**Hand-over after visit to the dairy, for design**

The dairy sets ball-shaped cheeses on ripening trays by hand, and the lifting is wearing people out. It wants a six-axis palletizing robot arm with its gripper. Other food plants have asked for the same, so plan for 300 a year.

**Work**
- Cheeses are 120 mm across and weigh about 1 kg. Fourteen are moved at a time, gripped from above. They lie in two rows of seven, at 150 mm along the row and 134 mm between rows.
- Cheese tops stand 0.5 to 1.5 m above the floor, up to 2.6 m from the robot's upright axis, spread over 320° around it.
- Payload is 165 kg at the tool flange, gripper included, with its centre 200 mm beyond the flange. This leaves room for heavier tools later.
- Joint speeds, from the floor up: 110, 110, 110, 150, 150 and 220°/s.
- Repeatability ±0.5 mm.

**Site**
- Four M24 floor anchors stand on a 980 mm square. The slab takes 1,700 kg without payload.
- Tool flange to ISO 9409-1-125-6-M10.
- The control cabinet is separate. It supplies 200 V three-phase servo power, 90 V for brakes, 5 V for encoders and 24 V signals. Air is at 6 bar.
- Damp hall: IP54 for the arm, IP67 for the wrist. The gripper is washed daily, inside and out, without taking it off the robot.

**Safety**
- If power or air fails, the arm holds its pose and the cheeses stay up.
- One missing cheese must not drop the others.
- ISO 10218-1 applies. Mechanical stops on the first three axes must halt the loaded arm from full speed, without help from brakes.

**Maker**
A machine builder with its own machining, gear cutting, sheet-metal work, welding and assembly, and outside foundries, forges, moulders, extruders, spring makers, coaters and electronics firms.

# The design

## What the trays ask of the arm
With the tool pointing down and its lower edge level with the cheese tops, the wrist centre stands 685 mm above them: 215 mm to the flange and 470 mm of gripper. It therefore works at 1.19 to 2.19 m above the floor, 2.6 m out, and goes 12 mm lower to grip.

The load weighs 165 × 9.81 = 1,619 N. Its centre lies 215 + 200 = 415 mm from the wrist centre. The cheeses and this gripper come to only about 55 kg, so the rated load sizes the arm.

## Layout, and what loses

| Question | Taken | Alternative at the brief's limits |
|---|---|---|
| Height | Riser, 800 mm | On the floor, the same arm reaches 2.58 m at the highest trays: too short |
| Forearm | 1,635 mm | With 1,300 mm, reach at the lowest trays is 2.56 m: too short |
| Weight on J2 | Spring balancer | Without one, the load alone takes 1,619 N × 3.11 m = 5.0 kN m. A counterweight at 0.5 m would weigh about 1,200 kg and break the mass limit |
| Wrist motors | Behind the elbow | At the wrist, their 30.6 kg add 0.49 kN m to J3, which has no room for it |
| J1 stop | Dog that slides along a rod | A fixed 44 mm block with an 80 mm crush sleeve on each side leaves about 307° |
| Grip | Vacuum from above | Jaws would have to reach between neighbours, which lie only 14 and 30 mm apart |

The shoulder is 312 mm out and 1,470 mm above the floor. The lower arm is 1,075 mm long, and the forearm lies 225 mm above J3. Reach is 2.91 m at the lowest trays and 2.94 m at the highest.

## Six drives against their loads
Motor torque counts at 85% efficiency.

| Axis | Needs | Has, rated |
|---|---|---|
| J1 | Load to full speed in 1 s: 165 × 3.42² × 1.92 = 3.7 kN m, plus the arm | 4.9 kN m, peak 10.8 |
| J2 | Estimated 5.3 kN m at most, with balancer | 30 × 211 × 0.85 = 5.38 kN m |
| J3 | Load 3.3 kN m; with the arm's own weight, estimated 4.8 | 5.0 kN m, set by the reducer |
| J4, J5 | 1,619 × 0.415 = 0.67 kN m, plus the wrist | 1.4 and 1.2 kN m |
| J6 | Load's offset from the axis | 0.6 kN m, or 0.37 m of offset |

One arc minute at J1 moves the wrist 0.87 mm at full reach. I therefore choose cycloidal reducers, whose paired angular bearings also carry the joints. The fastest motor is J6's, at 36.7 × 1.5 × 71 = 3,900 rpm of its 4,000.

## Balancing the shoulder
Three nested springs, 56 N/mm together, are squeezed as the arm leans either way. They pull 13 kN with the arm upright and 25.6 kN at 76° forward. There the lever is 231 mm, which gives 5.9 kN m. The middle spring is wound left-handed, so that neighbours cannot run into each other. The can swings on trunnions in bronze bushes.

## Driving the wrist through the forearm
Three concentric shafts run from the elbow's gear case: tubes on 45 and 30 mm seats, and a solid shaft on 15 mm ones. The outer one drives J4. Bevel gears take the other two to J5 and J6. The shafts run to 2,600 rpm against an estimated first whirl at 3,800. The two inner ones each have a rubber-coated steady bearing part-way along.

The forearm tube is 140 mm outside with a 10 mm wall. The load bends it near the root with 1,619 × 1,682 / 124,000 = 22 MPa. Its own weight, the wrist's and acceleration must still be added, and set against the 60 MPa or so that sand-cast A356-T6 bears in fatigue.

## Stopping a runaway
A spring buffer that takes 5.5 kJ in 55 mm peaks at 200 kN and throws the arm back. Metal that folds at 100 kN does the same work and stays put. Each stop therefore has a part that is spent:

- **J1:** a steel sleeve, 40 mm outside and 80 long, on the dog's rod.
- **J2:** a steel cup with a 4.5 mm wall, estimated to take 6.0 kJ in 24 mm against 5.8 kJ.
- **J3:** a soft aluminium block, 55 × 28 × 18 mm, estimated to take the 2.9 kJ it meets.

## Holding fourteen cheeses
Fourteen cups hang from two manifolds. At 0.6 bar of vacuum, a 54 mm cup pulls 0.06 × π × 27² = 137 N on a 10 N cheese. A dished silicone pad follows the cheese's 60 mm radius.

Each cup has a flow valve that shuts while the cup is open. The air valves feed the ejectors when de-energised, and non-return valves keep the vacuum if air fails. With the end hoods off, the tray ends lift out and the manifolds' end plugs unscrew, so a brush can pass through. The tray drains at both ends.

Between the bulkheads lies a room 390 mm long, which a closed hood would keep from the brush. Each side of the middle hood therefore has an open window of 360 × 54 mm. Between the posts, the side without the conduit is open too. The tray catches what falls in.

## Pieces and how they are made
At 300 a year, sand casting suits the large hollow bodies. It asks for about 1.5° of draft, 3 mm on machined faces, and openings for the cores.

| Pieces | Material | Process |
|---|---|---|
| Base | Cast iron | Sand cast, milled |
| Turret, lower arm, elbow housing, wrist housings, balancer can | Ductile iron | Sand cast with cores, milled |
| Forearm | Aluminium A356, T6 | Sand cast round a long core, milled |
| Spur gears | 16MnCr5 | Turned, hobbed, hardened, ground |
| Drive shafts, balancer rod, pins | 42CrMo4 | Turned or milled, ground |
| Riser | S235 | Laser-cut, welded, top faced, galvanised |
| Shoulder and elbow covers | DC01, 2 mm | Laser-cut, folded where needed, welded, powder coated |
| Gripper tray and hoods | Stainless 304, 1.5 mm | Laser-cut, folded; hood ends welded |
| Manifolds, posts | 6063-T6 | Sawn from extrusions, tapped |
| Cup holders | Acetal | Turned |

The elbow housing is one casting, so no joint lies between the J3 reducer and the forearm's flange. Motors, reducers, bevel gears, bearings, seals, valves and ejectors are bought.

## Cables through a turning base
One 36 mm bundle rises through an 80 mm lined bore on the J1 axis. Its 0.49 m there twist by up to 180° either way. That is 180 / 0.49 = 367° per metre, barely within the 378° that the encoder cables bear, so their life in torsion must be tested. The harness then loops outside the shoulder and the elbow. Air and signals continue to a valve box on the forearm, and a conduit runs on to the gripper.

## Building and servicing it
1. Weld, face and galvanise the riser. Join turret, J1 reducer and base, and bolt them on.
2. Add the J2 reducer, the lower arm and the J2 motor.
3. Close the balancer in a guarded press and pin it in place.
4. Build the elbow with its shafts and wrist motors, then fit it.
5. Add forearm, neck, wrist, harness, covers and gripper.

The motors unbolt once their covers are off. Their brakes go with them, so the gripper must first rest on a stand, and J2 and J3 need bolt-on locks that hold the arm against its weight and the balancer. The castings must gain seats for these. The J2 cups and J3 blocks each come off with one screw. The screws between neck and J5 reducer are reached through two plugged holes, with J5 turned to each.

## Check against the brief

| Target | Verdict |
|---|---|
| Fourteen cheeses at the given spacing | Met: 7 × 2 cups at 150 and 134 mm; grip on real rinds to be tested |
| 2.6 m, 0.5 to 1.5 m high | Met: 2.91 m at the worst height. The new J2 stop may take 19° of the 76° forward: at 57°, shoulder, lower arm and forearm still reach 312 + 902 + 1,395 = 2,609 mm when gripping |
| 320° | Met: 360°, of which the new J1 stop may take 40° |
| 165 kg, 200 mm out | To be tested: J2 and J3 have only a few per cent in hand, on estimated weights. If the weighed parts use that up, J2 needs a larger motor and J3 a larger reducer |
| Joint speeds | To be tested: the ratios keep every motor within 4,000 rpm, but J2's to J6's have no voltage in hand on 200 V: at 3,870 rpm, back-EMF alone is 0.86 × 405 / √3 = 201 V. They need windings for less voltage, or field weakening, and their torque at speed worked out |
| ±0.5 mm | To be tested: at full reach, J1 alone may stray by 0.5 / 0.87 = 0.57 arc minute at most, which its reducer's maker must confirm |
| 1,700 kg | Met: 1,170 + 283 + 41 = 1,494 kg, estimated |
| Anchors, tool flange | Met in size: 26 mm holes on 980 mm; ISO pattern. The anchors' pull in a full-speed hit must be worked out with the new stops |
| 200, 90, 24 and 5 V; 6 bar | Met for 90 V, air and 24 V, which gives 2 × 0.085 + 2 × 0.05 = 0.27 A of its 0.5 A. For 200 V, see joint speeds. On 5 V, J3's encoder cable, the longest, loses 0.18 V in the arm, and the cabinet cable's loss must be added |
| Pose held without power | Met: every axis has a brake; the tightest, on J2, holds 35 × 211 = 7.4 kN m against 5.3 |
| Cheeses held; one missing | To be tested: without air, each manifold's bore of 14 × 14 × 1,000 mm stores only 0.2 litres of vacuum against leaks. These must be measured and a reservoir sized for them |
| Stops, ISO 10218-1 | Missed so far, and still to be tested: a full-speed hit could bring a loaded arm down, and crush forces are estimates. The standard's other demands, such as moving the axes without drive power, aren't worked out yet |
| IP54, IP67 | To be tested |
| Daily wash on the robot | Missed so far, and cleaning still to be tested: end hoods, tray ends and manifold plugs open in place, but eight self-tapping screws come out each time and will wear their holes. Captive fasteners must replace them, and must draw back clear of the tray, since the end hoods slide off along the beam. The windows bare 360 of the middle room's 390 mm, which leaves the brush (390 − 360) / 2 = 15 mm to reach round at each end. Between the posts, 170 × 109 mm is open |
| 300 a year | The processes suit it, but 300 / 50 = 6 a week take machine and assembly hours that nobody has added up yet |

Of these weak spots I accept only the last two; the others stay open:
- A load centred about 0.46 m from the wrist centre uses all of J2's torque, and one at about 0.54 m all of J3's.
- The reducers are small for their torques, so their maker must confirm them, or larger ones be drawn in.
- A full-speed hit may load reducers to five times their rating and bring the forearm's root to about yield. Both are then inspected, the crushed part is renewed and the axes are mastered again. A loaded arm could still come down, so the J2 cup and the J3 block must give way further, at less force, and all three stops, J1's sleeve too, need energy to spare; this costs some degrees of travel.
- With this gripper, J5 folds more than 90° upward only after J4 and J6 have turned the beam clear. The controller interlocks this.
- Cut edges of the welded covers need deburring by hand.

The model that follows has none of the new stops, joint locks and captive fasteners yet, and all three hold up its release. Next:
1. Size the stops anew, recheck forearm and reducers, then crash-test all three axes.
2. Draw the joint locks and load them.
3. Work out the captive fasteners of the gripper's end hoods and tray ends, and try the wash.

design.py (build123d, millimetres) builds the pieces and their assembly, and ends with product, the parts list, where each made piece names the folder of its shop programs. Its other words: bodies: what moves as one, the first standing still; joins: how the copies of a body hold; joints: a tree, each at 0 in the pose drawn; stops: copies that meet at the end of a range; loops: pins that close a linkage; couples: gears, screws, belts and cables; followers: pushed along until they touch; springs: their two ends; order: each copy with the way it comes from, and how far; show: about six seconds of the product at work; stands: false if it is held, hung or bolted down; mounted: what a wall, door or bench holds; pushed: stays until it is moved on; yearly: how many are made in a year; spec: the ratings, loads, sizes and flows of such a product; drives: what moves each axis; tools: tool points with their payload; harnesses: wires and cables with their ends, holds and runs, cut to length; tolerances: datums, sizes and fits that matter, by piece. Part 1 of 6:

FILE: design.py
"""Six-axis floor robot with a long forearm, on a riser, with a vacuum beam gripper for round cheeses."""
import math
from collections import namedtuple
from dataclasses import dataclass
from functools import cache

from build123d import *


# ---------------------------------------------------------------- axes and pose
RISER_HEIGHT = 800
SHOULDER_X, SHOULDER_Z = 312, 670
ARM_LENGTH = 1075
ELBOW_OFFSET = 225
FOREARM_LENGTH = 1635
FLANGE_X = 215
POSE = {"J1": 98, "J2": -10.5, "J3": 34, "J4": 0, "J5": 66.5, "J6": 191}
LIMITS = {"J1": (-180, 180), "J2": (-60, 76), "J3": (-162, 78), "J4": (-360, 360), "J5": (-125, 125), "J6": (-360, 360)}  # J3 against the lower arm
STOCK = 3  # machining allowance on castings
DRAFT = 1.5
CHAMFER = 0.5
LEAD_IN = 1  # at the mouth of a bore that a seal or a long spigot enters
PRESS = 0.09  # on the diameter, in the large seats of the cable pipe and the pinion cartridge
BUSH_FIT = 0.06  # on the diameter of a pressed bush, whose bore closes by nearly as much
SEAT_FIT = 0.012  # on the diameter, in the seats of ball bearings
BOND_GAP = 0.03  # of a seat with retaining compound
GEAR_FIT = 0.02  # a gear's bore is ground so much smaller, and grips a bearing's journal
PIN_PLAY = 0.02  # on the diameter of pins, and of shafts where a keyed gear slides on
PLAY = 0.05  # on the diameter, in running fits and pilots
SPLINE_PLAY = 0.1  # between the flanks; under one minute of arc at the joint
DOWEL_PLAY = 0.1  # in the piece that is lifted off
SPOT_FACE = 2  # depth of the machined seats of screw heads on cast faces
SHIM, CARTRIDGE_SHIM = 0.5, 2  # nominal; each bevel is shimmed to its measured mounting distance
MARK_D, MARK_DEPTH = 4, 2  # zero marks: a pair in line finds the motor's turn, and the encoder the rest

# ---------------------------------------------------------------- riser and base
FLOOR_PLATE, FLOOR_THICK, ANCHOR_PITCH = 1060, 20, 980
TOP_PLATE, TOP_SHEET, TOP_THICK, TOP_HOLE = 650, 25, 23, 380  # faced after welding
RISER_WALL, RISER_LEAN = 8, 10
FOOT, FOOT_THICK, FOOT_HOLES, FOOT_WASHER = 590, 45, (268, 215), 3
BASE_SEAT, BASE_ROOF, BASE_TOP = 235, 198, 262
BASE_DOWELS = 255
LIFT_PAD, LIFT_HOLES = (220, 150), (70, 105)  # two M20 on each side take swivel eyes or fork brackets
BASE_REAR = -296
PANEL_DEPTH, PANEL_HALF, PANEL_Z = 60, 95, (30, 290)
PANEL_FLANGE, PANEL_MOUTH, PANEL_PAD = 125, (52, 202), (304, 26, 228)  # the box is closed all round, but for its mouth toward the base
FOAM_SHEET, FOAM, SPACER_D = 6, 4, 12  # its gasket as cut, and as squeezed down to the spacers
LUG, LUG_BARREL, EARTH_NUT, EARTH_WASHER, BOND_PLACES = 1.2, (9, 17, 3.5), 5.2, 1.6, (139, 60)  # each earth wire has a ring lug and a clamping place of its own
PIPE_R, PIPE_BORE, PIPE_FLANGE, PIPE_TOP = 50, 45, 8, 412
LINER_BORE, LINER_HEAD = 40, 10  # radius, and height over the pipe
# The J1 stop: a striker under the turret's rear pushes a dog along a rod at the base's front, until it meets a sleeve at 182 degrees either way.
# In an overrun that sleeve folds at about 100 kN over 55, takes the 5.5 kJ of the loaded arm at full speed with nothing to spare, and is then renewed; it is still to be sized anew
STOP_X, STOP_Z, STOP_ANGLE, STOP_ROD, STOP_PLAY = 268, 244, 182, 32, 0.5
STRIKER_D, STRIKER_REACH, STRIKER_COLLAR, STRIKER_FLATS, STRIKER_THREAD = 36, 32, (60, 8), 50, (30, 2, 26)
DOG, DOG_UNDER, CRUSH_SLEEVE = (50, 44, 70), 26, (40, 80)  # the dog's foot glides on a milled rail, which keeps it upright
DOG_TRAVEL = round(STOP_X * math.sin(math.radians(STOP_ANGLE - 180)) + (STRIKER_D + DOG[1]) / 2, 1)
STOP_CHEEK, CHEEK_THICK, CHEEK_TOP, STOP_TROUGH = DOG_TRAVEL + DOG[1] / 2 + CRUSH_SLEEVE[1] + 1, 34, 274, 212
BASE_INLET, INLET_BUSH = (290, 213), (16, 6)  # the J1 grease goes in under the reducer, by a reducing bush, and comes out at the turret's deck

# ---------------------------------------------------------------- turret
TURRET_SEAT, TURRET_R, TURRET_FLANGE = 300, 262, 328
DECK_UNDER, DECK = 376, 402
DRUM_R, DRUM_WALL, DRUM_RIM = 225, 18, -150
DRUM_MOTOR_Y, DRUM_SEAT_Y = -5, 40
J1_MOTOR_Z, J1_MOTOR_ANGLE = 420, -112.5
CHEEK_RIGHT, CHEEK_LEFT = (-2, 25), (305, 332)
TRUNNION_X, CAN_Y = -350, 165
SEAL_BOSS, RING_RELIEF = 406, (69, 2)  # top of the pipe seal's seat; room over the turning ring of the J1 input bearing
THRUST_PAD = 37  # radius of the machined faces between which the balancer swings
ARCH, FINGER, FINGER_Z = (645, 680), (86, 28, 22, 8), 590  # a finger across the arch over the cable pipe holds the harness on the J1 axis: reach, pitch of its screws, width, thickness
TAB_X, TAB_TIP, TAB_THICK = 325, 400, 8  # the cam for a J1 overtravel switch
STOP_R, STOP_Y, STOP_PAST = 264, 5, 0.7  # J2 and J3 meet their stops so many degrees past each limit
J2_STOPS, J3_STOPS = ((LIMITS[axis][1] + STOP_PAST, LIMITS[axis][0] - STOP_PAST) for axis in ("J2", "J3"))
# Each J2 buffer is a cup of soft steel with a rim. In an overrun its wall folds over 24, by estimate, but a loaded arm could still come down: the cup is still to be sized anew
BUFFER_D, BUFFER_RIM, BUFFER_HEIGHT, BUFFER_SEAT = 56, 3, 42, 5
BUFFER_BODY, BUFFER_WALL = 46, 4.5
COVER_Y, COVER_SHEET, COVER_FLOOR, COVER_LUGS = -325, 2, 484, (258, 366)
COVER_TOP, COVER_BEVEL, COVER_REAR, COVER_FRONT = 820, 85, -188, 492
COVER_HEM, COVER_HEEL, SKIRT_DOWN, SKIRT_LEAN, SKIRT_SCREWS = 585, 470, 196, 22, (-110, 135)  # under its hem the cover leans in, down to the deck

# ---------------------------------------------------------------- lower arm
ARM_PARTING = 200
Hub = namedtuple("Hub", "z r rim seat floor face pocket relief")
LOW_HUB = Hub(0, 192, 62, 125, 170, 228, (52, 152), 196)
TOP_HUB = Hub(ARM_LENGTH, 165, 197, 250, 285, 320, (42, 132), 228)
ARM_WALL = 13
HORN_BACKING, LUG_WALL = [(150, 94), (300, 74), (380, 56)], 25  # the inner wall is thicker behind the horns (along the arm, and its inside face) and under the J3 lug
ARM_ROUND = 24
# along the arm, half width, inner face, outer face
ARM_ROWS = [(40, 172, 68, 223), (170, 158, 58, 231), (290, 144, 46, 246), (430, 135, 48, 268), (570, 134, 78, 287), (700, 137, 130, 302), (820, 141, 181, 312), (930, 145, 196, 315), (1040, 150, 198, 316)]
ARM_RELIEF = {170: 10, 290: 30, 430: 32, 570: 18, 700: 10, 820: 8}  # the rear edge is drawn in, and clears the balancer with the buffer folded flat
CHANNEL, CHANNEL_DEPTH, CHANNEL_TILT = (540, 76), 54, 7.5  # the harness lies in it
CHANNEL_Z, CHANNEL_Y, CHANNEL_COVER, ARM_WINDOWS = 570, 289, (240, 140), (-110, 60)
ARM_CLAMPS = [(270, 252), (872, 320)]  # along the arm, height of the pad
PIN_RADIUS, PIN_LUG_Y = 232, 190
# Two horns meet the J2 buffers, and run out into the arm. By the bearing of the struck face: the side on which the metal lies, and oval sections as y, x, z, and half their width and height
HORNS = {45: (1, [(-24, 175, 201, 31, 31), (0, 172, 205, 36, 37), (38, 164, 219, 44, 45), (75, 146, 223, 52, 66), (120, 128, 220, 47, 84), (180, 108, 220, 38, 96)]),
         90: (-1, [(-24, 17, 266, 32, 30), (0, 21, 266, 38, 33), (36, 28, 272, 50, 40), (58, 32, 280, 66, 54)])}

# ---------------------------------------------------------------- balancer inside
CAN_R, CAN_WALL, CAN_MOUTH, CAN_END, CAN_BOSS = 135, 12, 270, -235, 138
CAN_PLATE, CAN_SQUARE = 25, 274
ROD_D, ROD_THREAD, EYE_R, EYE_WIDTH, EYE_REACH = 40, 30, 38, 44, 90
ROD_FLATS, ROD_PIN = (32, 18), 20  # the rod is tightened into the eye by its flats, and pinned so far from its shoulder
GUIDE_SEAT, GUIDE_FLANGE, WIPER, CAN_DOWELS = 56, 18, (48, 5), 148
PIN_D, PIN_BUSH, TRUNNION_D, TRUNNION_BUSH = 45, 52, 40, 46
# Together 56 N/mm: 13 kN with the arm upright, and 26 kN (5.9 kN m about J2) at 76 degrees. J2 then holds 5.3 kN m at most.
SPRING_HOME, SPRING_FREE, SEAT_THICK = 445, 685, 22
SPRINGS = {"Outer spring": (21, 240, 7), "Middle spring": (17, 192, 9), "Inner spring": (14, 152, 11.5)}  # wire, outside, active coils
LEFT_HANDED = ["Middle spring"]  # so that neighbours can't run into each other
SPRING_STEP, SPRING_PLAY = 5, 1.5  # each spring stands a step ahead of the one round it, and the steps centre them

# ---------------------------------------------------------------- elbow and forearm
ELBOW_INNER, ELBOW_OUTER, ELBOW_R = 145, 175, 170  # the seats of the J3 motor and reducer
ELBOW_WEB, MOTOR_PAD = (148, 172), 122  # the faces of the web as cast, and the radius of the motor's seat on it
MOTOR_FACE, CASE_REAR, CASE_FRONT, ROOT_X = 130, 152, 242, 262
CASE_HALF, CASE_Z, CASE_CHIN, CASE_CORNER, CASE_EDGE = 143, (82, 328), -125, 16, 10
CASE_BLEND = (182, 134)  # the side runs round into the front: from so far forward, to so far out
CASE_RIBS, CASE_RIB = (-70, 70), (36, 14)  # equipment seats on its top
GEAR_ROOM, SOCKET_ROOM, CASE_WALL = (115, 102, 300), (-104, 120, -107, 62), 14
HARNESS_SLOT, SLOT_SLOPE = (82, 187, 100, 64), -20  # place and size; it follows the reducer's rim
ROOT_R, ROOT_THICK, ROOT_PILOT, ROOT_WASHER, ROOT_RING = 128, 22, 55, 2.5, 150
TUBE_R, TUBE_WALL, ROLL_X = 70, 10, 1325
ROLL_WALL, ROLL_PORTS = (1284, 1299), 1306  # the wall that closes the J4 reducer's grease room, and the place of its inlet
PAD_Z, BOX_PADS, SPARE_PAD, BRACKET_PAD = 82, (420, 630), 880, 1135
FOREARM_PADS = (*BOX_PADS, SPARE_PAD, BRACKET_PAD)
BOX_X, BOX_SIZE, BOX_WALL, LID_HEIGHT = 525, (300, 150, 100), 2, 20
SHELF, SHELF_THICK = (165, 224, 172), 6  # the harness clamp's seat on the elbow, clear of the lower arm in an overrun
# The J3 stop: a block of soft aluminium lies against each flank of a lug on the lower arm's inner face, and a dog cast on the elbow meets its free end.
# In an overrun the block is upset by 24, by estimate, but a loaded arm could still come down: the block is still to be sized anew. It is renewed after any hit
STOP_RADIUS, CRUSH_BLOCK, CRUSH_SCREW = 195, (55, 28, 18), 12  # the screw stands so far from the lug, and only keeps the block in place
LUG_ANGLE, LUG_Y, STOP_SPAN = -82, 176, (173, 222)  # lug and dogs lie between these radii
CRUSH_APART, ELBOW_DOG_BACK, ELBOW_DOG_Y = 14.5, 19, 195  # degrees from a block's middle to that of the lug, and to the back of the dog that meets it
CONDUIT_CLAMP, CONDUIT_HALF, CONDUIT_D, BRACKET_THICK = (1458, 0, 182), 29, 30, 8

# ---------------------------------------------------------------- wrist
NECK_SEAT, NECK_FLANGE, NECK_NOSE = -225, -190, 55
NECK_RIGHT, NECK_DISC, NECK_SINK, NECK_LEFT = -68, -50, 2.5, 55
RING_Y, RING_R = (-105, -69), 102
CHEEK_Y, CHEEK_FLOOR, CHEEK_R, CHEEK_ROOM, CHEEK_CORNER = (58, 104), 72, 66, 56, 46
NECK_PLATE, NECK_PAD = (32, 34, 1.5), (-168, 58)  # the dark plate behind the wrist, and its seat
NECK_OUTLET = -207  # of the J4 grease, in the rim of the flange
ROLL_SCREWS, ROLL_DOWELS = (14, 79), (2, 5)  # places and radius; the two that lie behind the neck's disc, where no driver reaches, take dowels
CLOCKING_PLAY = 0.3  # these only clock the neck: its register centres it, and twelve screws carry 4 kN m by friction, against 2.8 at peak
PITCH_SCREWS, DRIVER_HOLE, DRIVER_ANGLE = 70, 16, 36.5  # J5 is turned until a plugged hole in the left cheek stands over each of its screws
BLOCK_FACE, BLOCK_HALF, BLOCK_CORNER = 168, 86, 20
BLOCK_ROWS = [(10, 62, 64, 30), (60, 68, 80, 42), (110, 68, 86, 48), (BLOCK_FACE + STOCK, 64, BLOCK_HALF, 46)]  # along, and half its height at the right, the crown and the left
SADDLE, SADDLE_ROUND = 52, 38  # its floor stands so far off the neck's axis at each limit of J5, and runs up into the cheeks
GASKET_SHEET, GASKET, SIDE_COVER, CAP_HEIGHT = 1.5, 1.2, 6, 16  # a gasket as cut, and as squeezed
COVER_SEAM, CHEEK_EDGE = (62, 2, 0.6), 12  # the line across the side cover: place, width, depth; radius of the left cheek's inner edge
FLANGE_D, FLANGE_THICK, FLANGE_CIRCLE, FLANGE_RECESS, RECESS_DEPTH = 160, 24, 125, 80, 8  # ISO 9409-1-125-6-M10
FLANGE_SINK, FLANGE_SCREWS = 8, 31  # the heads lie below the recess

# ---------------------------------------------------------------- gears, shafts and bearings
Gear = namedtuple("Gear", "module teeth start end")
BACKLASH = 0.1  # the spur gears' flanks are ground after hardening, to ISO 1328 grade 6; their programs hob them to size
J1_PINION, J1_WHEEL = Gear(2.5, 24, 47, 71), Gear(2.5, 96, 0, 22)
J1_WHEEL_Z, J1_SLEEVE = 350, 120
WRIST_PINIONS = {"J4": Gear(2, 29, 61, 77), "J5": Gear(2, 29, 44, 60), "J6": Gear(2, 32, 25, 41)}  # from the motors' face
WRIST_WHEELS = {"J4": Gear(2, 55, 62, 76), "J5": Gear(2, 55, 45, 59), "J6": Gear(2, 48, 26, 40)}
CROSS_GEAR = Gear(2, 52, 86, 100)
SMALL_BEVEL, LARGE_BEVEL = Gear(2, 18, 21, 41), Gear(2.5, 26, 30, 56)  # bore and hub, from the apex
MOTOR_SPREAD = 76
Shaft = namedtuple("Shaft", "d bore rear rear_seat front_seat front key")  # ground ends of d on a stock 1 mm thicker
SHAFTS = {"J4": Shaft(45, 38, 76, 140, 1145, 1235, 89), "J5": Shaft(30, 22, 45, 75, 700, 1411, 53.5), "J6": Shaft(15, 0, 13.5, 40, 720, 1438, 32)}
# At the shoulder of its front seat, each inner shaft has a sealed bearing whose rubber coat is squeezed in the drawn bore of the tube round it.
# The three shafts first whirl at 3800 rpm, and run to 2600
STEADIES, STEADY_COAT = {"6706": ("J5", "J4"), "6702": ("J6", "J5")}, 0.6
Key = namedtuple("Key", "width height sunk length")  # DIN 6885; the low form in the two tubes
KEYS = {15: Key(5, 5, 3, 12), 24: Key(8, 7, 4, 26), 30: Key(6, 4, 2.5, 14), 32: Key(10, 8, 5, 50), 45: Key(6, 4, 2.5, 22), 120: Key(20, 12, 7.5, 22)}
# Sliding ends have four straight splines, 34 MPa on the smallest at peak torque. They are milled, as a hob can't run out on these shafts
Spline = namedtuple("Spline", "width depth length")
SPLINES = {15: Spline(4, 2, 22), 20: Spline(5, 2, 29), 30: Spline(8, 2.5, 52), 45: Spline(10, 2, 54)}
RETAINER, RETAINER_SCREWS, TAIL_BEARING, TAIL_WASHER, TAIL_ROOM = (12.5, 25.5, 2), 19.5, 13, 1.6, 7  # the J6 shaft's rear bearing is clamped by both rings
BEARINGS = {"6702": (15, 21, 4), "6902": (15, 28, 7), "30202": (15, 35, 11.75), "6904": (20, 37, 9), "NKI 25": (25, 38, 20), "6706": (30, 37, 4), "6006": (30, 55, 13),
            "6009": (45, 75, 16), "6909": (45, 68, 12), "6810": (50, 65, 7), "6824": (120, 150, 16)}
HOUSING = {size: (outside - SEAT_FIT) / 2 for size, (_, outside, _) in BEARINGS.items()}  # radius of the outer ring's seat, N7
JOURNAL = {size: (bore_d + SEAT_FIT) / 2 for size, (bore_d, _, _) in BEARINGS.items()}
SLEEVE_NOSE, SLEEVE_END, CROSS_SHAFT_END = 36, 78, 21
# Each cross shaft runs in two taper rollers, back to back; its collar is ground to leave them 0.02 of end float. They last 16000 h at rated torque and speed
CONE_WIDTH, CUP_WIDTH, NOSE_CONE = 11, 10, SMALL_BEVEL.end + SHIM
CROSS_COLLAR = (NOSE_CONE + CONE_WIDTH, SLEEVE_END - CONE_WIDTH)
GEAR_WINDOW, SLEEVE_SCREWS = 20, 29  # the driver reaches a sleeve's screws through its gear, so each goes in and comes out with the gear on
HUB_NEEDLES, HUB_BALLS = 27, 78  # from the apex: the J6 shaft's bevel stands in two bearings of its own inside the J5 pinion, and the spline only drives it
NECK_SEAL = (45, 68, 7)  # outside the left bearing of J5
CARTRIDGE_R, CARTRIDGE_BEARINGS, PINION_SPLINE = 36.5, (48, 55, 134), 92  # the front pair bears the forces of both bevels
PINION_TAIL = CARTRIDGE_BEARINGS[-1] + BEARINGS["6810"][2]
Motor = namedtuple("Motor", "square flange stator brake cap lift pilot ring circle screw shaft reach rotor")
MAIN_MOTOR = Motor(174, 16, 165, 215, 45, 21, 114.3, 118, 200, 12, 32, 70, 100)
WRIST_MOTOR = Motor(130, 12, 130, 175, 38, 7, 110, 118, 145, 8, 24, 40, 76)
SMALL_MOTOR = Motor(100, 12, 130, 175, 38, 12, 80, 86, 115, 8, 24, 40, 58)
MOTORS = {"Main": (MAIN_MOTOR, ("J1", "J2", "J3")), "Wrist": (WRIST_MOTOR, ("J4", "J5")), "Small": (SMALL_MOTOR, ("J6",))}
MOTOR_OF = {axis: (size, k, motor) for size, (motor, axes) in MOTORS.items() for k, axis in enumerate(axes, 1)}
PINION_HUBS, PINION_WASHER = {"J1": 26, "J4": 22, "J5": 22, "J6": 22}, (38, 3)  # each pinion slides onto its keyed shaft by hand, and an end screw clamps it against the shoulder
INPUT_END, INPUT_SINK = 100, 9
CORD, GROOVE_WIDTH, GROOVE_DEPTH = 3, 4, 2.4  # O-rings, squeezed by a fifth
THIN_CORD, THIN_WIDTH, THIN_DEPTH = 2, 2.5, 1.6
SLEEVE_RING, SLEEVE_GROOVE, PLATE_RING, PLATE_RING_Z = 42, 64, (238, 207, 19), 201
CASE_RINGS = {"J1": 350, "J2": 325, "J3": 275, "J4": 173, "J6": 127}  # in the flange's face, or round the pilot where the screws leave no room
OUTPUT_RINGS = {"J1 output O-ring": (205, ["J1"]), "J4 output O-ring": (125, ["J4"]), "Output O-ring": (105, ["J2", "J3", "J5"])}
GREASE_WAY, GREASE_RADII = 8, {"J1": 92, "J4": 54}  # inside these O-rings, grease passes between the casting and the unit
# Cycloidal units, along their axis from the case's seat toward the output.
Reducer = namedtuple("Reducer", "r flange_r rear flange front face collar spigot bore wall ratio")
REDUCERS = {
    "J1": Reducer(172, 220, -40, (0, 35), 52, 65, 160, 80, 61, 12, 50),
    "J2": Reducer(160, 192, -15, (0, 20), 72, 85, 145, 45, 26, 11, 211),
    "J3": Reducer(135, 165, -8, (0, 20), 62, 75, 122, 45, 26, 10, 211),
    "J4": Reducer(89, 104, -10, (0, 18), 64, 85, 89, 45, 31, 7, 81),
    "J5": Reducer(84, 100, -22, (-14, 0), 20, 37, 82, 36, 16, 7, 81),
    "J6": Reducer(66, 80, -18, (0, 10), 20, 23, 56, 20, 13, 6, 71),
}
SPIGOT = 4

# ---------------------------------------------------------------- gripper, downward from the tool flange
ADAPTER, ADAPTER_THICK = (330, 144), 16
POST, POST_X, POST_END = (80, 128), 125, -125
BEAM_PLATE, BEAM_PLATE_THICK = (460, 134), 20
SKIN = 1.5
HOOD_TOP, HOOD_HALF, HOOD_SEAM, HOOD_END = -145, 68, 220, 494
TRAY_HALF, TRAY_END, TRAY_TOP, TRAY_BOTTOM = 116, 531, -212, -320
MANIFOLD, MANIFOLD_WALL, MANIFOLD_LENGTH, BULKHEAD_X, BULKHEAD_THICK = 40, 13, 1000, 205, 20
CUPS, CUP_PITCH, CUP_ROW, CUP_D, CUP_TOP, CUP_BOTTOM = 7, 150, 67, 54, -385, -446
CUP_THREAD, STEM_THREAD, FINE_PITCH = 14, 12, 1.5
STEM_SEAL, STEM_COLLAR, STEM_FLATS = 1.5, 8, 19
PLUG_THREAD, DRAIN_X, DRAIN_D, SEAM_LAP = 24, 505, 12, (216, 240)  # the manifolds are brushed through their plugs, and the tray drains between the rows
END_SCREWS_X, END_TAB = 490, 55  # the tray's ends are held by the last screws of the hoods, and lift out to free the plugs
HOOD_WINDOW = (360, 54)  # in each side of the middle hood, for brush and hose
CUP_NECK, CUP_BARB, CUP_NOSE, CUP_RECESS = 22, 1.2, 9, 8
CHEESE_R, CUP_PAD, PAD_GROOVES = 60, (6, 21, 3), (6, 2, 1.5)  # the cheese lands on a dished silicone pad: its radii and least thickness; count, width and depth of its grooves
EJECTOR_X, SWITCH_X = -375, 375
BOARD, BOARD_HOLES, BOARD_X, STANDOFF = (100, 70, 1.6), (90, 60), -70, 10
CLAMP, CLAMP_BORE, CLAMP_SCREWS, HARNESS_D = (84, 30, 27), 48, 64, 42

X, Y, Z = Vector(1, 0, 0), Vector(0, 1, 0), Vector(0, 0, 1)
BOTTOM, TOP = (Align.CENTER, Align.CENTER, Align.MIN), (Align.CENTER, Align.CENTER, Align.MAX)


# ================================================================ places
def polar(radius, angle):
    return radius * math.cos(math.radians(angle)), radius * math.sin(math.radians(angle))


def ring(count, radius, start=0):
    return [polar(radius, start + 360 * k / count) for k in range(count)]


def corners(x, y):
    return [(x, y), (-x, y), (-x, -y), (x, -y)]


def octagon(half, flat):
    return [(half, -flat), (half, flat), (flat, half), (-flat, half), (-half, flat), (-half, -flat), (-flat, -half), (flat, -half)]


def facing(point, way, across=None):
    """A frame at point whose z runs along way."""
    return Location(Plane(point, x_dir=across or (Y if abs(way.X) > 0.9 else X), z_dir=way))


def side(y):
    """Sketch plane with x forward and z up; it extrudes toward the right."""
    return Plane.XZ.offset(-y)


def spot(frame, *point):
    return (frame * Pos(*point)).position


def way_of(frame, way):
    return spot(frame, *way) - frame.position


def centre_distance(a, b):
    return a.module * (a.teeth + b.teeth) / 2


def meshed(spin, gear, mate, bearing):
    """How far the mate is turned when it lies at that bearing from a gear that is turned by spin."""
    return bearing + 180 + 180 / mate.teeth - (spin - bearing) * gear.teeth / mate.teeth


# The links, in the product's frame. Up to the wrist, their own frames have x forward, y to the robot's left, z up.
BASE = Pos(0, 0, RISER_HEIGHT) * Rot(0, 0, 90)
TURRET = BASE * Rot(0, 0, POSE["J1"])
ARM = TURRET * Pos(SHOULDER_X, 0, SHOULDER_Z) * Rot(0, POSE["J2"], 0)
ELBOW = ARM * Pos(0, 0, ARM_LENGTH) * Rot(0, POSE["J3"], 0)
FOREARM = ELBOW * Pos(0, 0, ELBOW_OFFSET)
NECK = FOREARM * Pos(FOREARM_LENGTH, 0, 0) * Rot(POSE["J4"], 0, 0)
PITCH = NECK * Rot(0, POSE["J5"], 0)
TOOL = PITCH * Pos(FLANGE_X, 0, 0) * Rot(POSE["J6"], 0, 0) * Rot(0, -90, 180)

pin_x, pin_z = polar(PIN_RADIUS, 180 - POSE["J2"])
ROD_REACH = math.hypot(SHOULDER_X + pin_x - TRUNNION_X, pin_z)
ROD_HOME = SHOULDER_X - PIN_RADIUS - TRUNNION_X
ROD_OUT = ROD_REACH - ROD_HOME
CAN = TURRET * Pos(TRUNNION_X, CAN_Y, SHOULDER_Z) * Rot(0, -math.degrees(math.asin(pin_z / ROD_REACH)), 0)
EYE = CAN * Pos(ROD_REACH, 0, 0)
SPRING_FITTED = round(SPRING_HOME - ROD_OUT, 2)
SEAT_X = CAN_MOUTH + 2 * SPRING_STEP - SPRING_HOME + ROD_OUT
ROD_LENGTH = round(ROD_REACH - EYE_REACH - SEAT_X)  # between its shoulders

J1_MOTOR_XY = polar(centre_distance(J1_PINION, J1_WHEEL), J1_MOTOR_ANGLE)
J1_MOTOR_TURN = -90 - J1_MOTOR_ANGLE  # a flat side of its flange faces the cable pipe
CROSS_X = centre_distance(CROSS_GEAR, CROSS_GEAR)
upper_z = math.sqrt(centre_distance(WRIST_PINIONS["J4"], WRIST_WHEELS["J4"]) ** 2 - MOTOR_SPREAD**2)
MOTOR_YZ = {"J4": (MOTOR_SPREAD, upper_z), "J5": (-MOTOR_SPREAD, upper_z), "J6": (0, -centre_distance(WRIST_PINIONS["J6"], WRIST_WHEELS["J6"]))}
GEAR_AXIS = FOREARM * facing((MOTOR_FACE, 0, 0), X)
MOTOR_AT = {
    "J1": TURRET * facing((*J1_MOTOR_XY, J1_MOTOR_Z), -Z, -Y) * Rot(0, 0, J1_MOTOR_TURN),
    "J2": TURRET * facing((SHOULDER_X, DRUM_MOTOR_Y, SHOULDER_Z), Y, Z),
    "J3": ELBOW * facing((0, ELBOW_INNER, 0), Y, Z),
    **{axis: GEAR_AXIS * Pos(*yz) for axis, yz in MOTOR_YZ.items()},
}
REDUCER_AT = {
    "J1": TURRET * facing((0, 0, TURRET_SEAT), -Z),
    "J2": TURRET * facing((SHOULDER_X, DRUM_SEAT_Y, SHOULDER_Z), Y),
    "J3": ELBOW * facing((0, ELBOW_OUTER, 0), Y),
    "J4": FOREARM * facing((ROLL_X, 0, 0), X),
    "J5": PITCH * facing((0, RING_Y[0], 0), Y),
    "J6": PITCH * facing((BLOCK_FACE, 0, 0), X),
}
OUTPUT_AT = {
    "J1": BASE * facing((0, 0, TURRET_SEAT), -Z),
    "J2": ARM * facing((0, DRUM_SEAT_Y, 0), Y),
    "J3": ARM * facing((0, ELBOW_OUTER, ARM_LENGTH), Y),
    "J4": NECK * facing((ROLL_X - FOREARM_LENGTH, 0, 0), X),
    "J5": NECK * facing((0, RING_Y[0], 0), Y),
    "J6": TOOL * facing((0, 0, FLANGE_X - BLOCK_FACE), -Z),
}

# Every gear stands in mesh with the next, from the wrist back to the motors.
half_tooth = 180 / SMALL_BEVEL.teeth
inner_spin = meshed(half_tooth, CROSS_GEAR, CROSS_GEAR, 180)
CROSS_AT = [PITCH * facing((0, 0, 0), Y) * Rot(0, 0, inner_spin), PITCH * facing((CROSS_X, 0, 0), Y) * Rot(0, 0, half_tooth)]
SLEEVE_AT = [PITCH * facing((x, 0, 0), Y) for x in (0, CROSS_X)]
SHAFT_SPIN = {"J4": 180 - 180 / LARGE_BEVEL.teeth, "J5": 180 - 180 / LARGE_BEVEL.teeth, "J6": inner_spin + POSE["J5"] - 180 - half_tooth}
SHAFT_AT = {axis: GEAR_AXIS * Rot(0, 0, spin) for axis, spin in SHAFT_SPIN.items()}
PINION_APEX = {axis: SHAFT_AT[axis] * Pos(0, 0, FOREARM_LENGTH - MOTOR_FACE) * Rot(180, 0, 0) for axis in ("J5", "J6")}
J5_APEX, J6_APEX = NECK * facing((0, 0, 0), -Y, -X), PITCH * facing((CROSS_X, 0, 0), X)
ROTOR_SPIN = {axis: meshed(SHAFT_SPIN[axis], WRIST_WHEELS[axis], WRIST_PINIONS[axis], math.degrees(math.atan2(z, y))) for axis, (y, z) in MOTOR_YZ.items()}
ROTOR_SPIN.update(J1=-meshed(0, J1_WHEEL, J1_PINION, J1_MOTOR_ANGLE) - J1_MOTOR_TURN, J2=0, J3=0)
ROTOR_AT = {axis: MOTOR_AT[axis] * Rot(0, 0, ROTOR_SPIN[axis]) for axis in MOTOR_AT}

STOP_AT = [TURRET * Pos(SHOULDER_X, STOP_Y, SHOULDER_Z) * Rot(0, angle - bearing, 0) * Pos(STOP_R, 0, 0) * Rot(flip, 0, 0) * Pos(0, 0, -BUFFER_HEIGHT) for bearing, angle, flip in zip(HORNS, J2_STOPS, (0, 180))]
CRUSH_SEAT, CRUSH_BEARINGS = TOP_HUB.rim + 0.5, {hand: LUG_ANGLE + hand * CRUSH_APART for hand in (1, -1)}
CRUSH_AT = [ARM * Pos(0, CRUSH_SEAT, ARM_LENGTH) * Rot(0, -bearing, 0) * facing((STOP_RADIUS, 0, 0), -Y, Z * hand) for hand, bearing in CRUSH_BEARINGS.items()]  # x away from the lug
STOP_AXIS = BASE * facing((STOP_X, 0, STOP_Z), Y)
DOG_AT = BASE * Pos(STOP_X, DOG_TRAVEL, STOP_Z)
SET_SCREW_AT = BASE * Pos(STOP_X, STOP_CHEEK + CHEEK_THICK / 2, STOP_Z + STOP_ROD / 2 + 12)
STRIKER_AT = TURRET * facing((-STOP_X, 0, TURRET_SEAT), -Z)
GREASE_INLET_AT = BASE * facing((0, -BASE_INLET[0], BASE_INLET[1]), -Y)
TAB_AT = TURRET * Pos(TAB_X, 0, TURRET_SEAT + 4 - TAB_THICK)
NECK_PLATE_AT = NECK * Pos(NECK_PAD[0], 0, NECK_PAD[1])
CHANNEL_AT = ARM * Pos(0, CHANNEL_Y, CHANNEL_Z) * Rot(-CHANNEL_TILT, 0, 0) * facing((0, 0, 0), Y, Z)
COVER_MIDDLE = -15
SKIRT_AT = TURRET * Pos(0, COVER_Y + COVER_SHEET, COVER_HEM - COVER_SHEET) * Rot(90 + SKIRT_LEAN, 0, 0)
TURRET_CLAMP = (92, 278, 412)  # outside the lower arm and the cheek, which leave the way to its screws free
FINGER_AT = TURRET * facing((0, CHEEK_RIGHT[1] - 3, FINGER_Z), Y)
CLAMP_AT = [  # z off the seat, y along the harness
    TURRET * Pos(*TURRET_CLAMP) * Rot(0, 0, -56),
    *(ARM * facing((0, y, z), Y, -X) for z, y in ARM_CLAMPS),
    ELBOW * Pos(*SHELF) * Rot(0, 0, 135),
]
CLIPS = {  # body, seat (z off it, y along the harness), bore, height of the ring
    "Base clip": ("base", BASE * facing((-170, 0, BASE_ROOF), -Z, Y), 37, 120),
    "Axis clip": ("turret", FINGER_AT * Rot(180, 0, 0), 37, 29),
    "Turret clip": ("turret", TURRET * Pos(72, -125, DECK), 22, 65),
    "Elbow clip": ("elbow", ELBOW * facing((0, ELBOW_WEB[0], 143), -Y, Z), 27, 45),
    "Motor clip": ("elbow", ELBOW * facing((-130, ELBOW_WEB[0], 75), -Y, X), 16, 113),
}
PANEL = BASE * facing((BASE_REAR - FOAM - PANEL_DEPTH, 0, 0), -X, -Y)  # x to the right and y up, seen from behind
SOCKET_AT = [PANEL * Pos(u, 128, 0) for u in (-42, 42)]
BATTERY_AT, AIR_INLET_AT, EARTH_AT = PANEL * Pos(0, 240, 0), PANEL * Pos(0, 90, 0), PANEL * Pos(0, 160, 0)
PAD_AT = PANEL * Pos(0, 0, -PANEL_DEPTH - FOAM)
BOND_AT = [*(PAD_AT * Pos(hand * BOND_PLACES[0], BOND_PLACES[1]) * Rot(0, 0, -90) for hand in (1, -1)), BASE * facing((-TOP_PLATE / 2, 215, -TOP_THICK / 2), -X, -Y)]  # x toward the wire
LUG_AT = [EARTH_AT * facing((0, 0, -2), -Z, Y), EARTH_AT * facing((0, 0, EARTH_NUT), Z, -Y), *BOND_AT]
BOX = FOREARM * Pos(BOX_X, 0, PAD_Z)
BRACKET_SEAT = FOREARM * Pos(CONDUIT_CLAMP[0], 0, CONDUIT_CLAMP[2] - CONDUIT_HALF) * Rot(0, 0, 90)
EE_AT = ELBOW * facing((CASE_FRONT, 15, -55), X)
AIR_AT = ELBOW * facing((CASE_FRONT, -80, -30), X)
CUP_XY = [(CUP_PITCH * (k - CUPS // 2), y) for y in (-CUP_ROW, CUP_ROW) for k in range(CUPS)]
MANIFOLD_TOP = TRAY_BOTTOM + SKIN + MANIFOLD


# ================================================================ holes, screws and machined seats
PITCHES = {3: 0.5, 4: 0.7, 5: 0.8, 6: 1, 8: 1.25, 10: 1.5, 12: 1.75, 16: 2, 20: 2.5}
CLEARANCE = {3: 3.4, 4: 4.5, 4.2: 4.5, 5: 5.5, 6: 6.6, 8: 9, 10: 11, 12: 13.5, 16: 17.5, 20: 24}
POINT = 0.5 / math.tan(math.radians(59))  # length of a drill's point, in diameters
Bore = namedtuple("Bore", "kind at way d depth pitch")  # kind: drill, tap, ream or sink; way: into the metal
Seat = namedtuple("Seat", "kind frame inner outer height")  # a ring cut down to the frame's plane: a face, a bore, a rim or a lead-in
Flat = namedtuple("Flat", "frame length width")


def holes(kind, frame, spots, d, depth, pitch=None):
    return [Bore(kind, spot(frame, u, v, 0), way_of(frame, -Z), d, depth, pitch or PITCHES.get(d)) for u, v in spots]


def core_of(hole):
    """Diameter and depth of what the drill leaves."""
    if hole.kind == "tap":
        return round((hole.d - hole.pitch) * 20) / 20, hole.depth + 2 * hole.pitch
    if hole.kind == "ream":
        return hole.d - 0.3, hole.depth + 1.5
    return hole.d, hole.depth


@dataclass
class Screws:
    """Like screws: their heads bear on the seats' planes, and they clamp grip. body: one for all, or one for each seat."""
    body: str | list
    seats: list
    spots: list
    d: float
    grip: float
    length: float
    standard: str = "ISO4762"

    def places(self):
        return [seat * Pos(u, v) for seat in self.seats for u, v in self.spots]

    def bores(self, kind, piece, below, d, depth, only):
        seats = self.seats if only is None else [self.seats[k] for k in only]
        return [hole for seat in seats for hole in holes(kind, piece.inverse() * seat * Pos(0, 0, -below), self.spots, d, depth)]

    def clear(self, piece, only=None, below=0, through=None):
        return self.bores("drill", piece, below, CLEARANCE[self.d], (through or self.grip - below) + 0.5, only)

    def tapped(self, piece, only=None, through=None):
        return self.bores("tap", piece, self.grip, self.d, (through or self.length - self.grip) + 2 * PITCHES[self.d], only)

    def sunk(self, piece, depth, only=None):
        return self.bores("sink", piece, -depth, {5: 10, 6: 11, 8: 15, 10: 18, 12: 20, 16: 26}[self.d], depth, only)


def behind(frame, z):
    """The plane at z of a frame, looked at from its back."""
    return frame * Pos(0, 0, z) * Rot(180, 0, 0)


def groups(outer, inner, spread):
    """Three groups of six screws, one in each pocket of a hub."""
    return [polar(r, middle + step * spread) for middle in (90, 210, 330) for r, steps in ((outer, (-1.5, -0.5, 0.5, 1.5)), (inner, (-0.7, 0.7))) for step in steps]


CASE_MIDDLE = sum(CASE_Z) / 2
ROLL_FLANGE, ROLL_RING = NECK * facing((NECK_FLANGE, 0, 0), X), ring(*ROLL_SCREWS, 90)
DRIVER_AT = [PITCH * facing((x, CHEEK_FLOOR, z), Y) for x, z in (polar(PITCH_SCREWS, hand * DRIVER_ANGLE) for hand in (-1, 1))]
CLAMP_BODIES = ["turret", "arm", "arm", "elbow"]
CLAMP_HOLES = [(-CLAMP_SCREWS / 2, 0), (CLAMP_SCREWS / 2, 0)]
CAP_AT = behind(REDUCER_AT["J5"], REDUCERS["J5"].rear - GASKET)
PINION_END = {axis: ROTOR_AT[axis] * Pos(0, 0, gear.end) for axis, gear in {"J1": J1_PINION, **WRIST_PINIONS}.items()}
RETAINER_AT = GEAR_AXIS * Pos(0, 0, TAIL_BEARING + BEARINGS["6902"][2])
GUIDE_AT = CAN * facing((CAN_MOUTH + CAN_PLATE, 0, 0), X)
PLATE_SCREWS = [(hand * y, z) for hand in (-1, 1) for y, z in ((40, 91), (130, 100), (130, 148), (130, 195), (114, 319), (38, 319))]
CASE_SINK = {"J3": 10.5, "J5": 6.5}  # the heads lie in the flanges of these two reducers
SCREWS = {
    "Base screw": Screws("base", [BASE * Pos(0, 0, FOOT_THICK + FOOT_WASHER)], corners(*FOOT_HOLES) + corners(*FOOT_HOLES[::-1]), 20, FOOT_THICK + FOOT_WASHER, 70),
    "J1 output screw": Screws("base", [OUTPUT_AT["J1"] * Pos(0, 0, TURRET_SEAT - BASE_ROOF - SPOT_FACE)], ring(12, 125, 15), 16, BASE_SEAT - BASE_ROOF - SPOT_FACE, 60),
    "J1 case screw": Screws("turret", [REDUCER_AT["J1"] * Pos(0, 0, 35)], ring(16, 203, 11.25), 16, 35, 70),
    "J2 case screw": Screws("turret", [behind(REDUCER_AT["J2"], DRUM_MOTOR_Y - DRUM_SEAT_Y)], ring(20, 176, 9), 12, DRUM_SEAT_Y - DRUM_MOTOR_Y, 65),
    "J2 output screw": Screws("arm", [ARM * facing((0, LOW_HUB.floor, 0), Y, -X) * Rot(0, 0, 180)], groups(120, 90, 15), 16, LOW_HUB.floor - LOW_HUB.seat, 70),
    "J3 case screw": Screws("elbow", [REDUCER_AT["J3"] * Pos(0, 0, 20 - CASE_SINK["J3"])], ring(24, 150, 7.5), 10, 20 - CASE_SINK["J3"], 25),
    "J3 output screw": Screws("arm", [ARM * facing((0, TOP_HUB.floor, ARM_LENGTH), Y)], groups(102, 74, 16), 16, TOP_HUB.floor - TOP_HUB.seat, 60),
    "J4 case screw": Screws("elbow", [REDUCER_AT["J4"] * Pos(0, 0, 18)], ring(12, 96.5, 15), 8, 18, 40),
    "J4 output screw": Screws("neck", [ROLL_FLANGE], [at for k, at in enumerate(ROLL_RING) if k not in ROLL_DOWELS], 8, NECK_FLANGE - NECK_SEAT, 50),
    "J5 case screw": Screws("pitch", [behind(REDUCER_AT["J5"], CASE_SINK["J5"] - 14)], ring(20, 93, 9), 6, 14 - CASE_SINK["J5"], 20),  # they hold 3.9 kN m by friction
    "J5 output screw": Screws("neck", [NECK * facing((0, NECK_DISC, 0), Y)], [polar(PITCH_SCREWS, middle + step) for middle in (-109, 0, 109) for step in (-18, -6, 6, 18)], 8, NECK_DISC - NECK_RIGHT, 30),
    "J6 case screw": Screws("pitch", [REDUCER_AT["J6"] * Pos(0, 0, 10)], ring(12, 73, 15), 6, 10, 20),
    "J6 output screw": Screws("tool", [TOOL * facing((0, 0, RECESS_DEPTH + FLANGE_SINK), -Z)], [at for k, at in enumerate(ring(12, FLANGE_SCREWS)) if k % 6], 8, FLANGE_THICK - RECESS_DEPTH - FLANGE_SINK, 20),
    **{f"{axis} motor screw": Screws(body, [behind(MOTOR_AT[axis], -motor.flange)], ring(4, motor.circle / 2, 45), motor.screw, motor.flange, length)
       for axis, body, motor, length in (("J1", "turret", MAIN_MOTOR, 35), ("J2", "turret", MAIN_MOTOR, 35), ("J3", "elbow", MAIN_MOTOR, 35))},
    **{f"{size} motor screw": Screws("elbow", [behind(MOTOR_AT[axis], -motor.flange) for axis in axes], ring(4, motor.circle / 2, 45), motor.screw, motor.flange, 25) for size, (motor, axes) in MOTORS.items() if size != "Main"},
    "Input screw": Screws(["J2 rotor", "J3 rotor"], [ROTOR_AT[axis] * Pos(0, 0, INPUT_END - INPUT_SINK) for axis in ("J2", "J3")], [(0, 0)], 8, INPUT_END - INPUT_SINK - MAIN_MOTOR.reach, 35),
    **{name: Screws([f"{axis} rotor" for axis in axes], [PINION_END[axis] * Pos(0, 0, PINION_WASHER[1]) for axis in axes], [(0, 0)], 8, grip, length, standard) for name, axes, grip, length, standard in (
        ("Short pinion screw", ("J1", "J6"), J1_PINION.end + PINION_WASHER[1] - MAIN_MOTOR.reach, 16, "ISO7380"),
        *((f"{axis} pinion screw", (axis,), WRIST_PINIONS[axis].end + PINION_WASHER[1] - WRIST_MOTOR.reach, length, "ISO4762") for axis, length in (("J4", 55), ("J5", 35))))},
    "Retainer screw": Screws("elbow", [RETAINER_AT * Pos(0, 0, RETAINER[2])], ring(3, RETAINER_SCREWS, 90), 4, RETAINER[2], 10, "ISO7380"),
    "Tail screw": Screws("J6 shaft", [behind(SHAFT_AT["J6"], TAIL_BEARING - TAIL_WASHER)], [(0, 0)], 6, SHAFTS["J6"].rear - TAIL_BEARING + TAIL_WASHER, 12, "ISO7380"),
    "Motor plate screw": Screws("elbow", [ELBOW * facing((MOTOR_FACE + 7, 0, 0), -X, -Y)], PLATE_SCREWS, 6, CASE_REAR - MOTOR_FACE - 7, 25),
    "Forearm screw": Screws("elbow", [FOREARM * facing((ROOT_X + ROOT_THICK + ROOT_WASHER, 0, 0), X)], ring(12, 112), 12, ROOT_THICK + ROOT_WASHER, 45),
    "Sleeve screw": Screws("pitch", [seat * Pos(0, 0, SLEEVE_END) for seat in SLEEVE_AT], ring(4, SLEEVE_SCREWS, 45), 5, SLEEVE_END - CHEEK_FLOOR, 12),
    "Side cover screw": Screws("pitch", [PITCH * facing((0, CHEEK_Y[1] + GASKET + SIDE_COVER, 0), Y)], [polar(61, a) for a in (90, 150, 210, 270)] + [(CROSS_X + u, v) for u, v in (polar(61, a) for a in (90, 35, -35, -90))], 4, GASKET + SIDE_COVER, 16),
    "Wrist cap screw": Screws("pitch", [CAP_AT * Pos(0, 0, CAP_HEIGHT)], ring(4, 81.5), 4, GASKET + CAP_HEIGHT, 25),
    "Trunnion screw": Screws("turret", [TURRET * facing((TRUNNION_X, y, SHOULDER_Z), way) for y, way in ((CHEEK_RIGHT[0] - 7, -Y), (CHEEK_LEFT[1] + 7, Y))], ring(4, 35, 45), 6, 7, 20),
    "Eye pin screw": Screws("arm", [ARM * facing((-PIN_RADIUS, LOW_HUB.face + 7, 0), Y)], ring(4, 34, 45), 6, 7, 20),
    "Can screw": Screws("can", [CAN * facing((CAN_MOUTH + CAN_PLATE, 0, 0), X)], [polar(150, middle + step) for middle in (45, 135, 225, 315) for step in (-8, 8)], 12, CAN_PLATE, 50),
    "Guide screw": Screws("can", [GUIDE_AT * Pos(0, 0, GUIDE_FLANGE)], ring(4, 34, 45), 5, GUIDE_FLANGE, 25),
    "Buffer screw": Screws("turret", [seat * Pos(0, 0, BUFFER_SEAT) for seat in STOP_AT], [(0, 0)], 8, BUFFER_SEAT, 20),
    "Crush block screw": Screws("arm", [seat * Pos(0, 0, CRUSH_BLOCK[2]) for seat in CRUSH_AT], [(CRUSH_SCREW - CRUSH_BLOCK[0] / 2, 0)], 5, CRUSH_BLOCK[2], 30, "ISO7380"),
    "Finger screw": Screws("turret", [FINGER_AT * Pos(0, 0, FINGER[3])], [(FINGER[0], 0), FINGER[:2]], 6, FINGER[3], 20),
    "Tab screw": Screws("turret", [TURRET * Pos(TAB_X, 0, TURRET_FLANGE)], [(0, 0)], 16, TURRET_FLANGE - TURRET_SEAT - 4, 35, "ISO4017"),
    "Neck plate screw": Screws("neck", [NECK_PLATE_AT * Pos(0, 0, NECK_PLATE[2])], corners(12, 12), 3, NECK_PLATE[2], 6),
    "Bond screw": Screws("base", [seat * Pos(0, 0, LUG) for seat in BOND_AT], [(0, 0)], 6, LUG, 12),

    "Channel cover screw": Screws("arm", [CHANNEL_AT * Pos(COVER_MIDDLE, 0, COVER_SHEET)], corners(100, 58), 5, COVER_SHEET, 10, "ISO7380"),
    "Shelf screw": Screws("elbow", [ELBOW * facing((SHELF[0], ELBOW_OUTER + SHELF_THICK, SHELF[2] - 36), Y)], [(-13, 0), (15, 0)], 8, SHELF_THICK, 20),
    "Earth screw": Screws("base", [LUG_AT[0] * Pos(0, 0, LUG)], [(0, 0)], 6, LUG + 2, 20),
    "Clamp screw": Screws(CLAMP_BODIES[:3], [seat * Pos(0, 0, 2 * CLAMP[2]) for seat in CLAMP_AT[:3]], CLAMP_HOLES, 6, 2 * CLAMP[2], 65),
    "Shelf clamp screw": Screws("elbow", [CLAMP_AT[3] * Pos(0, 0, 2 * CLAMP[2])], CLAMP_HOLES, 6, 2 * CLAMP[2], 60),
    "Panel screw": Screws("base", [PANEL * Pos(0, 0, 2 - PANEL_DEPTH)], [(u, v) for u in (-110, 110) for v in (45, 128, 211)], 6, 2 + FOAM, 20),
    "Socket screw": Screws("base", SOCKET_AT, corners(16, 65), 4, 2, 8),
    "Battery box screw": Screws("base", [behind(BATTERY_AT, -2)], [(-55, 0), (55, 0)], 4, 2, 10),
    "Shoulder cover screw": Screws("turret", [TURRET * Pos(0, DRUM_RIM - 25, COVER_FLOOR - COVER_SHEET) * Rot(180, 0, 0)], [(x, 0) for x in COVER_LUGS], 6, COVER_SHEET, 12, "ISO7380"),
    "Shoulder cover rear screw": Screws("turret", [TURRET * facing((-190, -130, 500), -X)], [(-25, 0), (25, 0)], 6, COVER_SHEET, 12, "ISO7380"),
    "Skirt screw": Screws("turret", [SKIRT_AT * Pos(0, 0, COVER_SHEET)], [(x, 9 - SKIRT_DOWN) for x in SKIRT_SCREWS], 6, COVER_SHEET, 10, "ISO7380"),
    "Elbow cover screw": Screws("elbow", [ELBOW * Pos(MOTOR_FACE + 11, 0, CASE_Z[1] + COVER_SHEET)], [(0, -95), (0, 0), (0, 95)], 5, COVER_SHEET, 10, "ISO7380"),
    "Elbow side screw": Screws("elbow", [ELBOW * facing((MOTOR_FACE + 11, -CASE_HALF - COVER_SHEET, 0), -Y)], [(0, 172), (0, 285)], 5, COVER_SHEET, 10, "ISO7380"),
    "EE socket screw": Screws("elbow", [EE_AT * Pos(0, 0, 6)], corners(30, 30), 5, 6, 16),
    "Box screw": Screws("elbow", [BOX * Pos(x - BOX_X, 0, BOX_WALL) for x in BOX_PADS], [(0, -18), (0, 18)], 6, BOX_WALL, 12),
    "Lid screw": Screws("elbow", [BOX * Pos(0, 0, BOX_SIZE[2] + LID_HEIGHT)], corners(140, 65), 4, LID_HEIGHT, 30),
    "Board screw": Screws("elbow", [BOX * Pos(BOARD_X, 0, BOX_WALL + STANDOFF + BOARD[2])], corners(BOARD_HOLES[0] / 2, BOARD_HOLES[1] / 2), 3, BOARD[2], 8),
    "Valve screw": Screws("elbow", [BOX * Pos(35, 0, BOX_WALL + 20)], [(0, -42), (0, 42)], 4, 15, 20),
    "Bracket screw": Screws("elbow", [FOREARM * Pos(BRACKET_PAD, 0, PAD_Z + BRACKET_THICK)], [(0, -18), (0, 18)], 6, BRACKET_THICK, 20),
    "Conduit clamp screw": Screws("elbow", [BRACKET_SEAT * Pos(0, 0, 2 * CONDUIT_HALF)], [(-26, 0), (26, 0)], 6, 2 * CONDUIT_HALF, 65),
    "Adapter screw": Screws("tool", [behind(TOOL, -ADAPTER_THICK)], ring(6, FLANGE_CIRCLE / 2), 10, ADAPTER_THICK, 30),
    "Post screw": Screws("tool", [TOOL * Pos(x, 0, 0) for x in (-POST_X, POST_X)], corners(20, 44), 8, ADAPTER_THICK, 35, "ISO7380"),
    "Post foot screw": Screws("tool", [behind(TOOL * Pos(x, 0, 0), POST_END - 11) for x in (-POST_X, POST_X)], corners(20, 44), 8, 11, 30),
    "Beam screw": Screws("tool", [TOOL * Pos(0, 0, POST_END)], corners(BULKHEAD_X, 45), 10, BEAM_PLATE_THICK + SKIN, 40),
    "Side plate screw": Screws("tool", [TOOL * facing((0, POST[1] / 2 + 3, (POST_END - ADAPTER_THICK) / 2), Y)], corners(92, 35), 4, 3, 10, "ISO7380"),
    **{name: Screws("tool", [TOOL * facing((0, way.Y * (TRAY_HALF + SKIN), TRAY_TOP - 9), way) for way in (-Y, Y)], [(x, 0) for x in places], 4.2, sheets * SKIN, 9.5, "TAPPING")
       for name, places, sheets in (("Hood screw", (-260, 0, 260), 1), ("Tray end screw", (-END_SCREWS_X, END_SCREWS_X), 2))},
}
GREASE_PORTS = {  # body, seat and wall of each room's inlet, then of its outlets
    "J1": [("base", GREASE_INLET_AT * Pos(0, 0, INLET_BUSH[1]), 10), *(("turret", TURRET * Pos(x, y, DECK), DECK - DECK_UNDER) for x, y in ((-95, 62), (60, 95)))],
    "J2": [("turret", behind(MOTOR_AT["J2"], 0) * Pos(-128, 0), 48), ("arm", ARM * facing((0, LOW_HUB.floor, 0), Y), 48)],
    "J3": [("elbow", behind(MOTOR_AT["J3"], 0) * Pos(-102, 0), 38), ("arm", ARM * facing((0, TOP_HUB.floor, ARM_LENGTH), Y), 38)],
    "gear case": [("elbow", ELBOW * facing((CASE_FRONT, -100, 120), X), 16), ("elbow", ELBOW * Pos(CASE_REAR + STOCK, -105, CASE_Z[1]) * Rot(0, DRAFT, 0) * Pos(25, 0, 0), 32)],
    "J4": [("elbow", FOREARM * facing((ROLL_PORTS, -REDUCERS["J4"].flange_r, 0), -Y), 26), ("neck", NECK * facing((NECK_OUTLET, -REDUCERS["J4"].collar, 0), -Y), 10)],
    "wrist": [("pitch", PITCH * facing((CROSS_X / 2, CHEEK_Y[1] + GASKET + SIDE_COVER, 40), Y), 6), ("pitch", CAP_AT * Pos(0, 0, CAP_HEIGHT), 6), ("pitch", PITCH * facing((125, RING_Y[0] + 2, 0), -Y), 14)],
    **{f"trunnion {k}": [("turret", seat, 6)] for k, seat in enumerate(SCREWS["Trunnion screw"].seats, 1)},
    "eye": [("arm", SCREWS["Eye pin screw"].seats[0], 6)],
    "guide": [("can", GUIDE_AT * facing((40, 0, 7.5), X), 18.5)],
}
DOWELS = {  # body, parting faces, diameter and length
    "Motor plate dowel": ("elbow", [ELBOW * facing((CASE_REAR, y, 124), -X) for y in (-132, 132)], 8, 20),
    "Can dowel": ("can", [CAN * facing((CAN_MOUTH, y, z), X) for y, z in ring(2, CAN_DOWELS, 45)], 10, 24),
    "Flange dowel": ("tool", [TOOL * facing((0, y, 0), -Z) for y in (-FLANGE_CIRCLE / 2, FLANGE_CIRCLE / 2)], 10, 20),
    "Carrier dowel": ("tool", [TOOL * facing((x, 0, FLANGE_THICK), -Z) for x in (-FLANGE_SCREWS, FLANGE_SCREWS)], 10, 20),  # with the screws, 3.4 kN m
    "Base dowel": ("base", [BASE * Pos(xy, xy, 0) for xy in (-BASE_DOWELS, BASE_DOWELS)], 16, 32),
    "Neck dowel": ("neck", [ROLL_FLANGE * Pos(*ROLL_RING[k], NECK_SEAT - NECK_FLANGE) for k in ROLL_DOWELS], 10, 24),
}


def ports(name, piece, which=(0, 1)):
    return [holes("tap", piece.inverse() * seat, [(0, 0)], 10, wall + 2, 1)[0] for k, (_, seat, wall) in enumerate(GREASE_PORTS[name]) if k in which]


def clip_hole(name, piece):
    return holes("tap", piece.inverse() * CLIPS[name][1], [(0, 0)], 8, 15)


def zero_mark(at, way):
    return holes("drill", facing(Vector(at) + way * 0.5, way), [(0, 0)], MARK_D, MARK_DEPTH)


def dowel_holes(name, piece, upper, through=0):
    _, seats, d, length = DOWELS[name]
    return [holes("ream", piece.inverse() * (behind(seat, 0) if upper else seat), [(0, 0)], d + DOWEL_PLAY * upper, through or length / 2 + upper)[0] for seat in seats]


# ================================================================ features that many pieces share
def outline(points, radius=0):
    with BuildSketch() as sketch:
        area = sum(a[0] * b[1] - b[0] * a[1] for a, b in zip(points, [*points[1:], points[0]]))
        Polygon(*(points if area > 0 else points[::-1]), align=None)
        if radius:
            fillet(sketch.vertices(), radius)
    return sketch.sketch


def revolved(profile, frame=Location()):
    """A solid from a half section of (radius, height), about the frame's z."""
    with BuildPart() as solid:
        with BuildSketch(Plane.XZ):
            add(outline(profile))
        revolve(axis=Axis.Z)
    return frame * solid.part


def tube(inner, outer, start, end, frame=Location()):
    return revolved([(inner, start), (outer, start), (outer, end), (inner, end)], frame)


def broken(profile, size=CHAMFER, beyond=0):
    """The half section with a chamfer on each square outside corner beyond that radius."""
    area = sum(a[0] * b[1] - b[0] * a[1] for a, b in zip(profile, [*profile[1:], profile[0]]))
    points = []
    for before, here, after in zip([profile[-1], *profile], profile, [*profile[1:], profile[0]]):
        back, on = Vector(*before) - Vector(*here), Vector(*after) - Vector(*here)
        if here[0] > beyond and abs(back.dot(on)) < 1e-9 and on.cross(back).Z * area > 0 and min(back.length, on.length) > 2.5 * size:
            points += [tuple(Vector(*here) + leg.normalized() * size)[:2] for leg in (back, on)]
        else:
            points.append(here)
    return points


def grooved(profile, radius, start):
    """The half section with a groove for a thin O-ring in that outside radius."""
    k = next(k for k, (r, z) in enumerate(profile) if r == radius and z > start)
    return [*profile[:k], (radius, start), (radius - THIN_DEPTH, start), (radius - THIN_DEPTH, start + THIN_WIDTH), (radius, start + THIN_WIDTH), *profile[k:]]


@cache
def cutter(kind, d, depth, pitch):
    core, deep = core_of(Bore(kind, None, None, d, depth, pitch))
    wall = [(d / 2, -depth), (core / 2, -depth)] if core < d else []
    return revolved([(0, 0), (d / 2, 0), *wall, (core / 2, -deep), (0, -deep - (kind != "sink") * POINT * core)])


def drill(bores):
    """Drills, taps, reams or sinks these holes in the part that is being built."""
    for some in ([h for h in bores if h.kind != "sink"], [h for h in bores if h.kind == "sink"]):
        if some:
            add([facing(h.at, -h.way, (h.way.cross(Vector(1, 2, 3))).normalized()) * cutter(h.kind, h.d, h.depth, h.pitch) for h in some], mode=Mode.SUBTRACT)
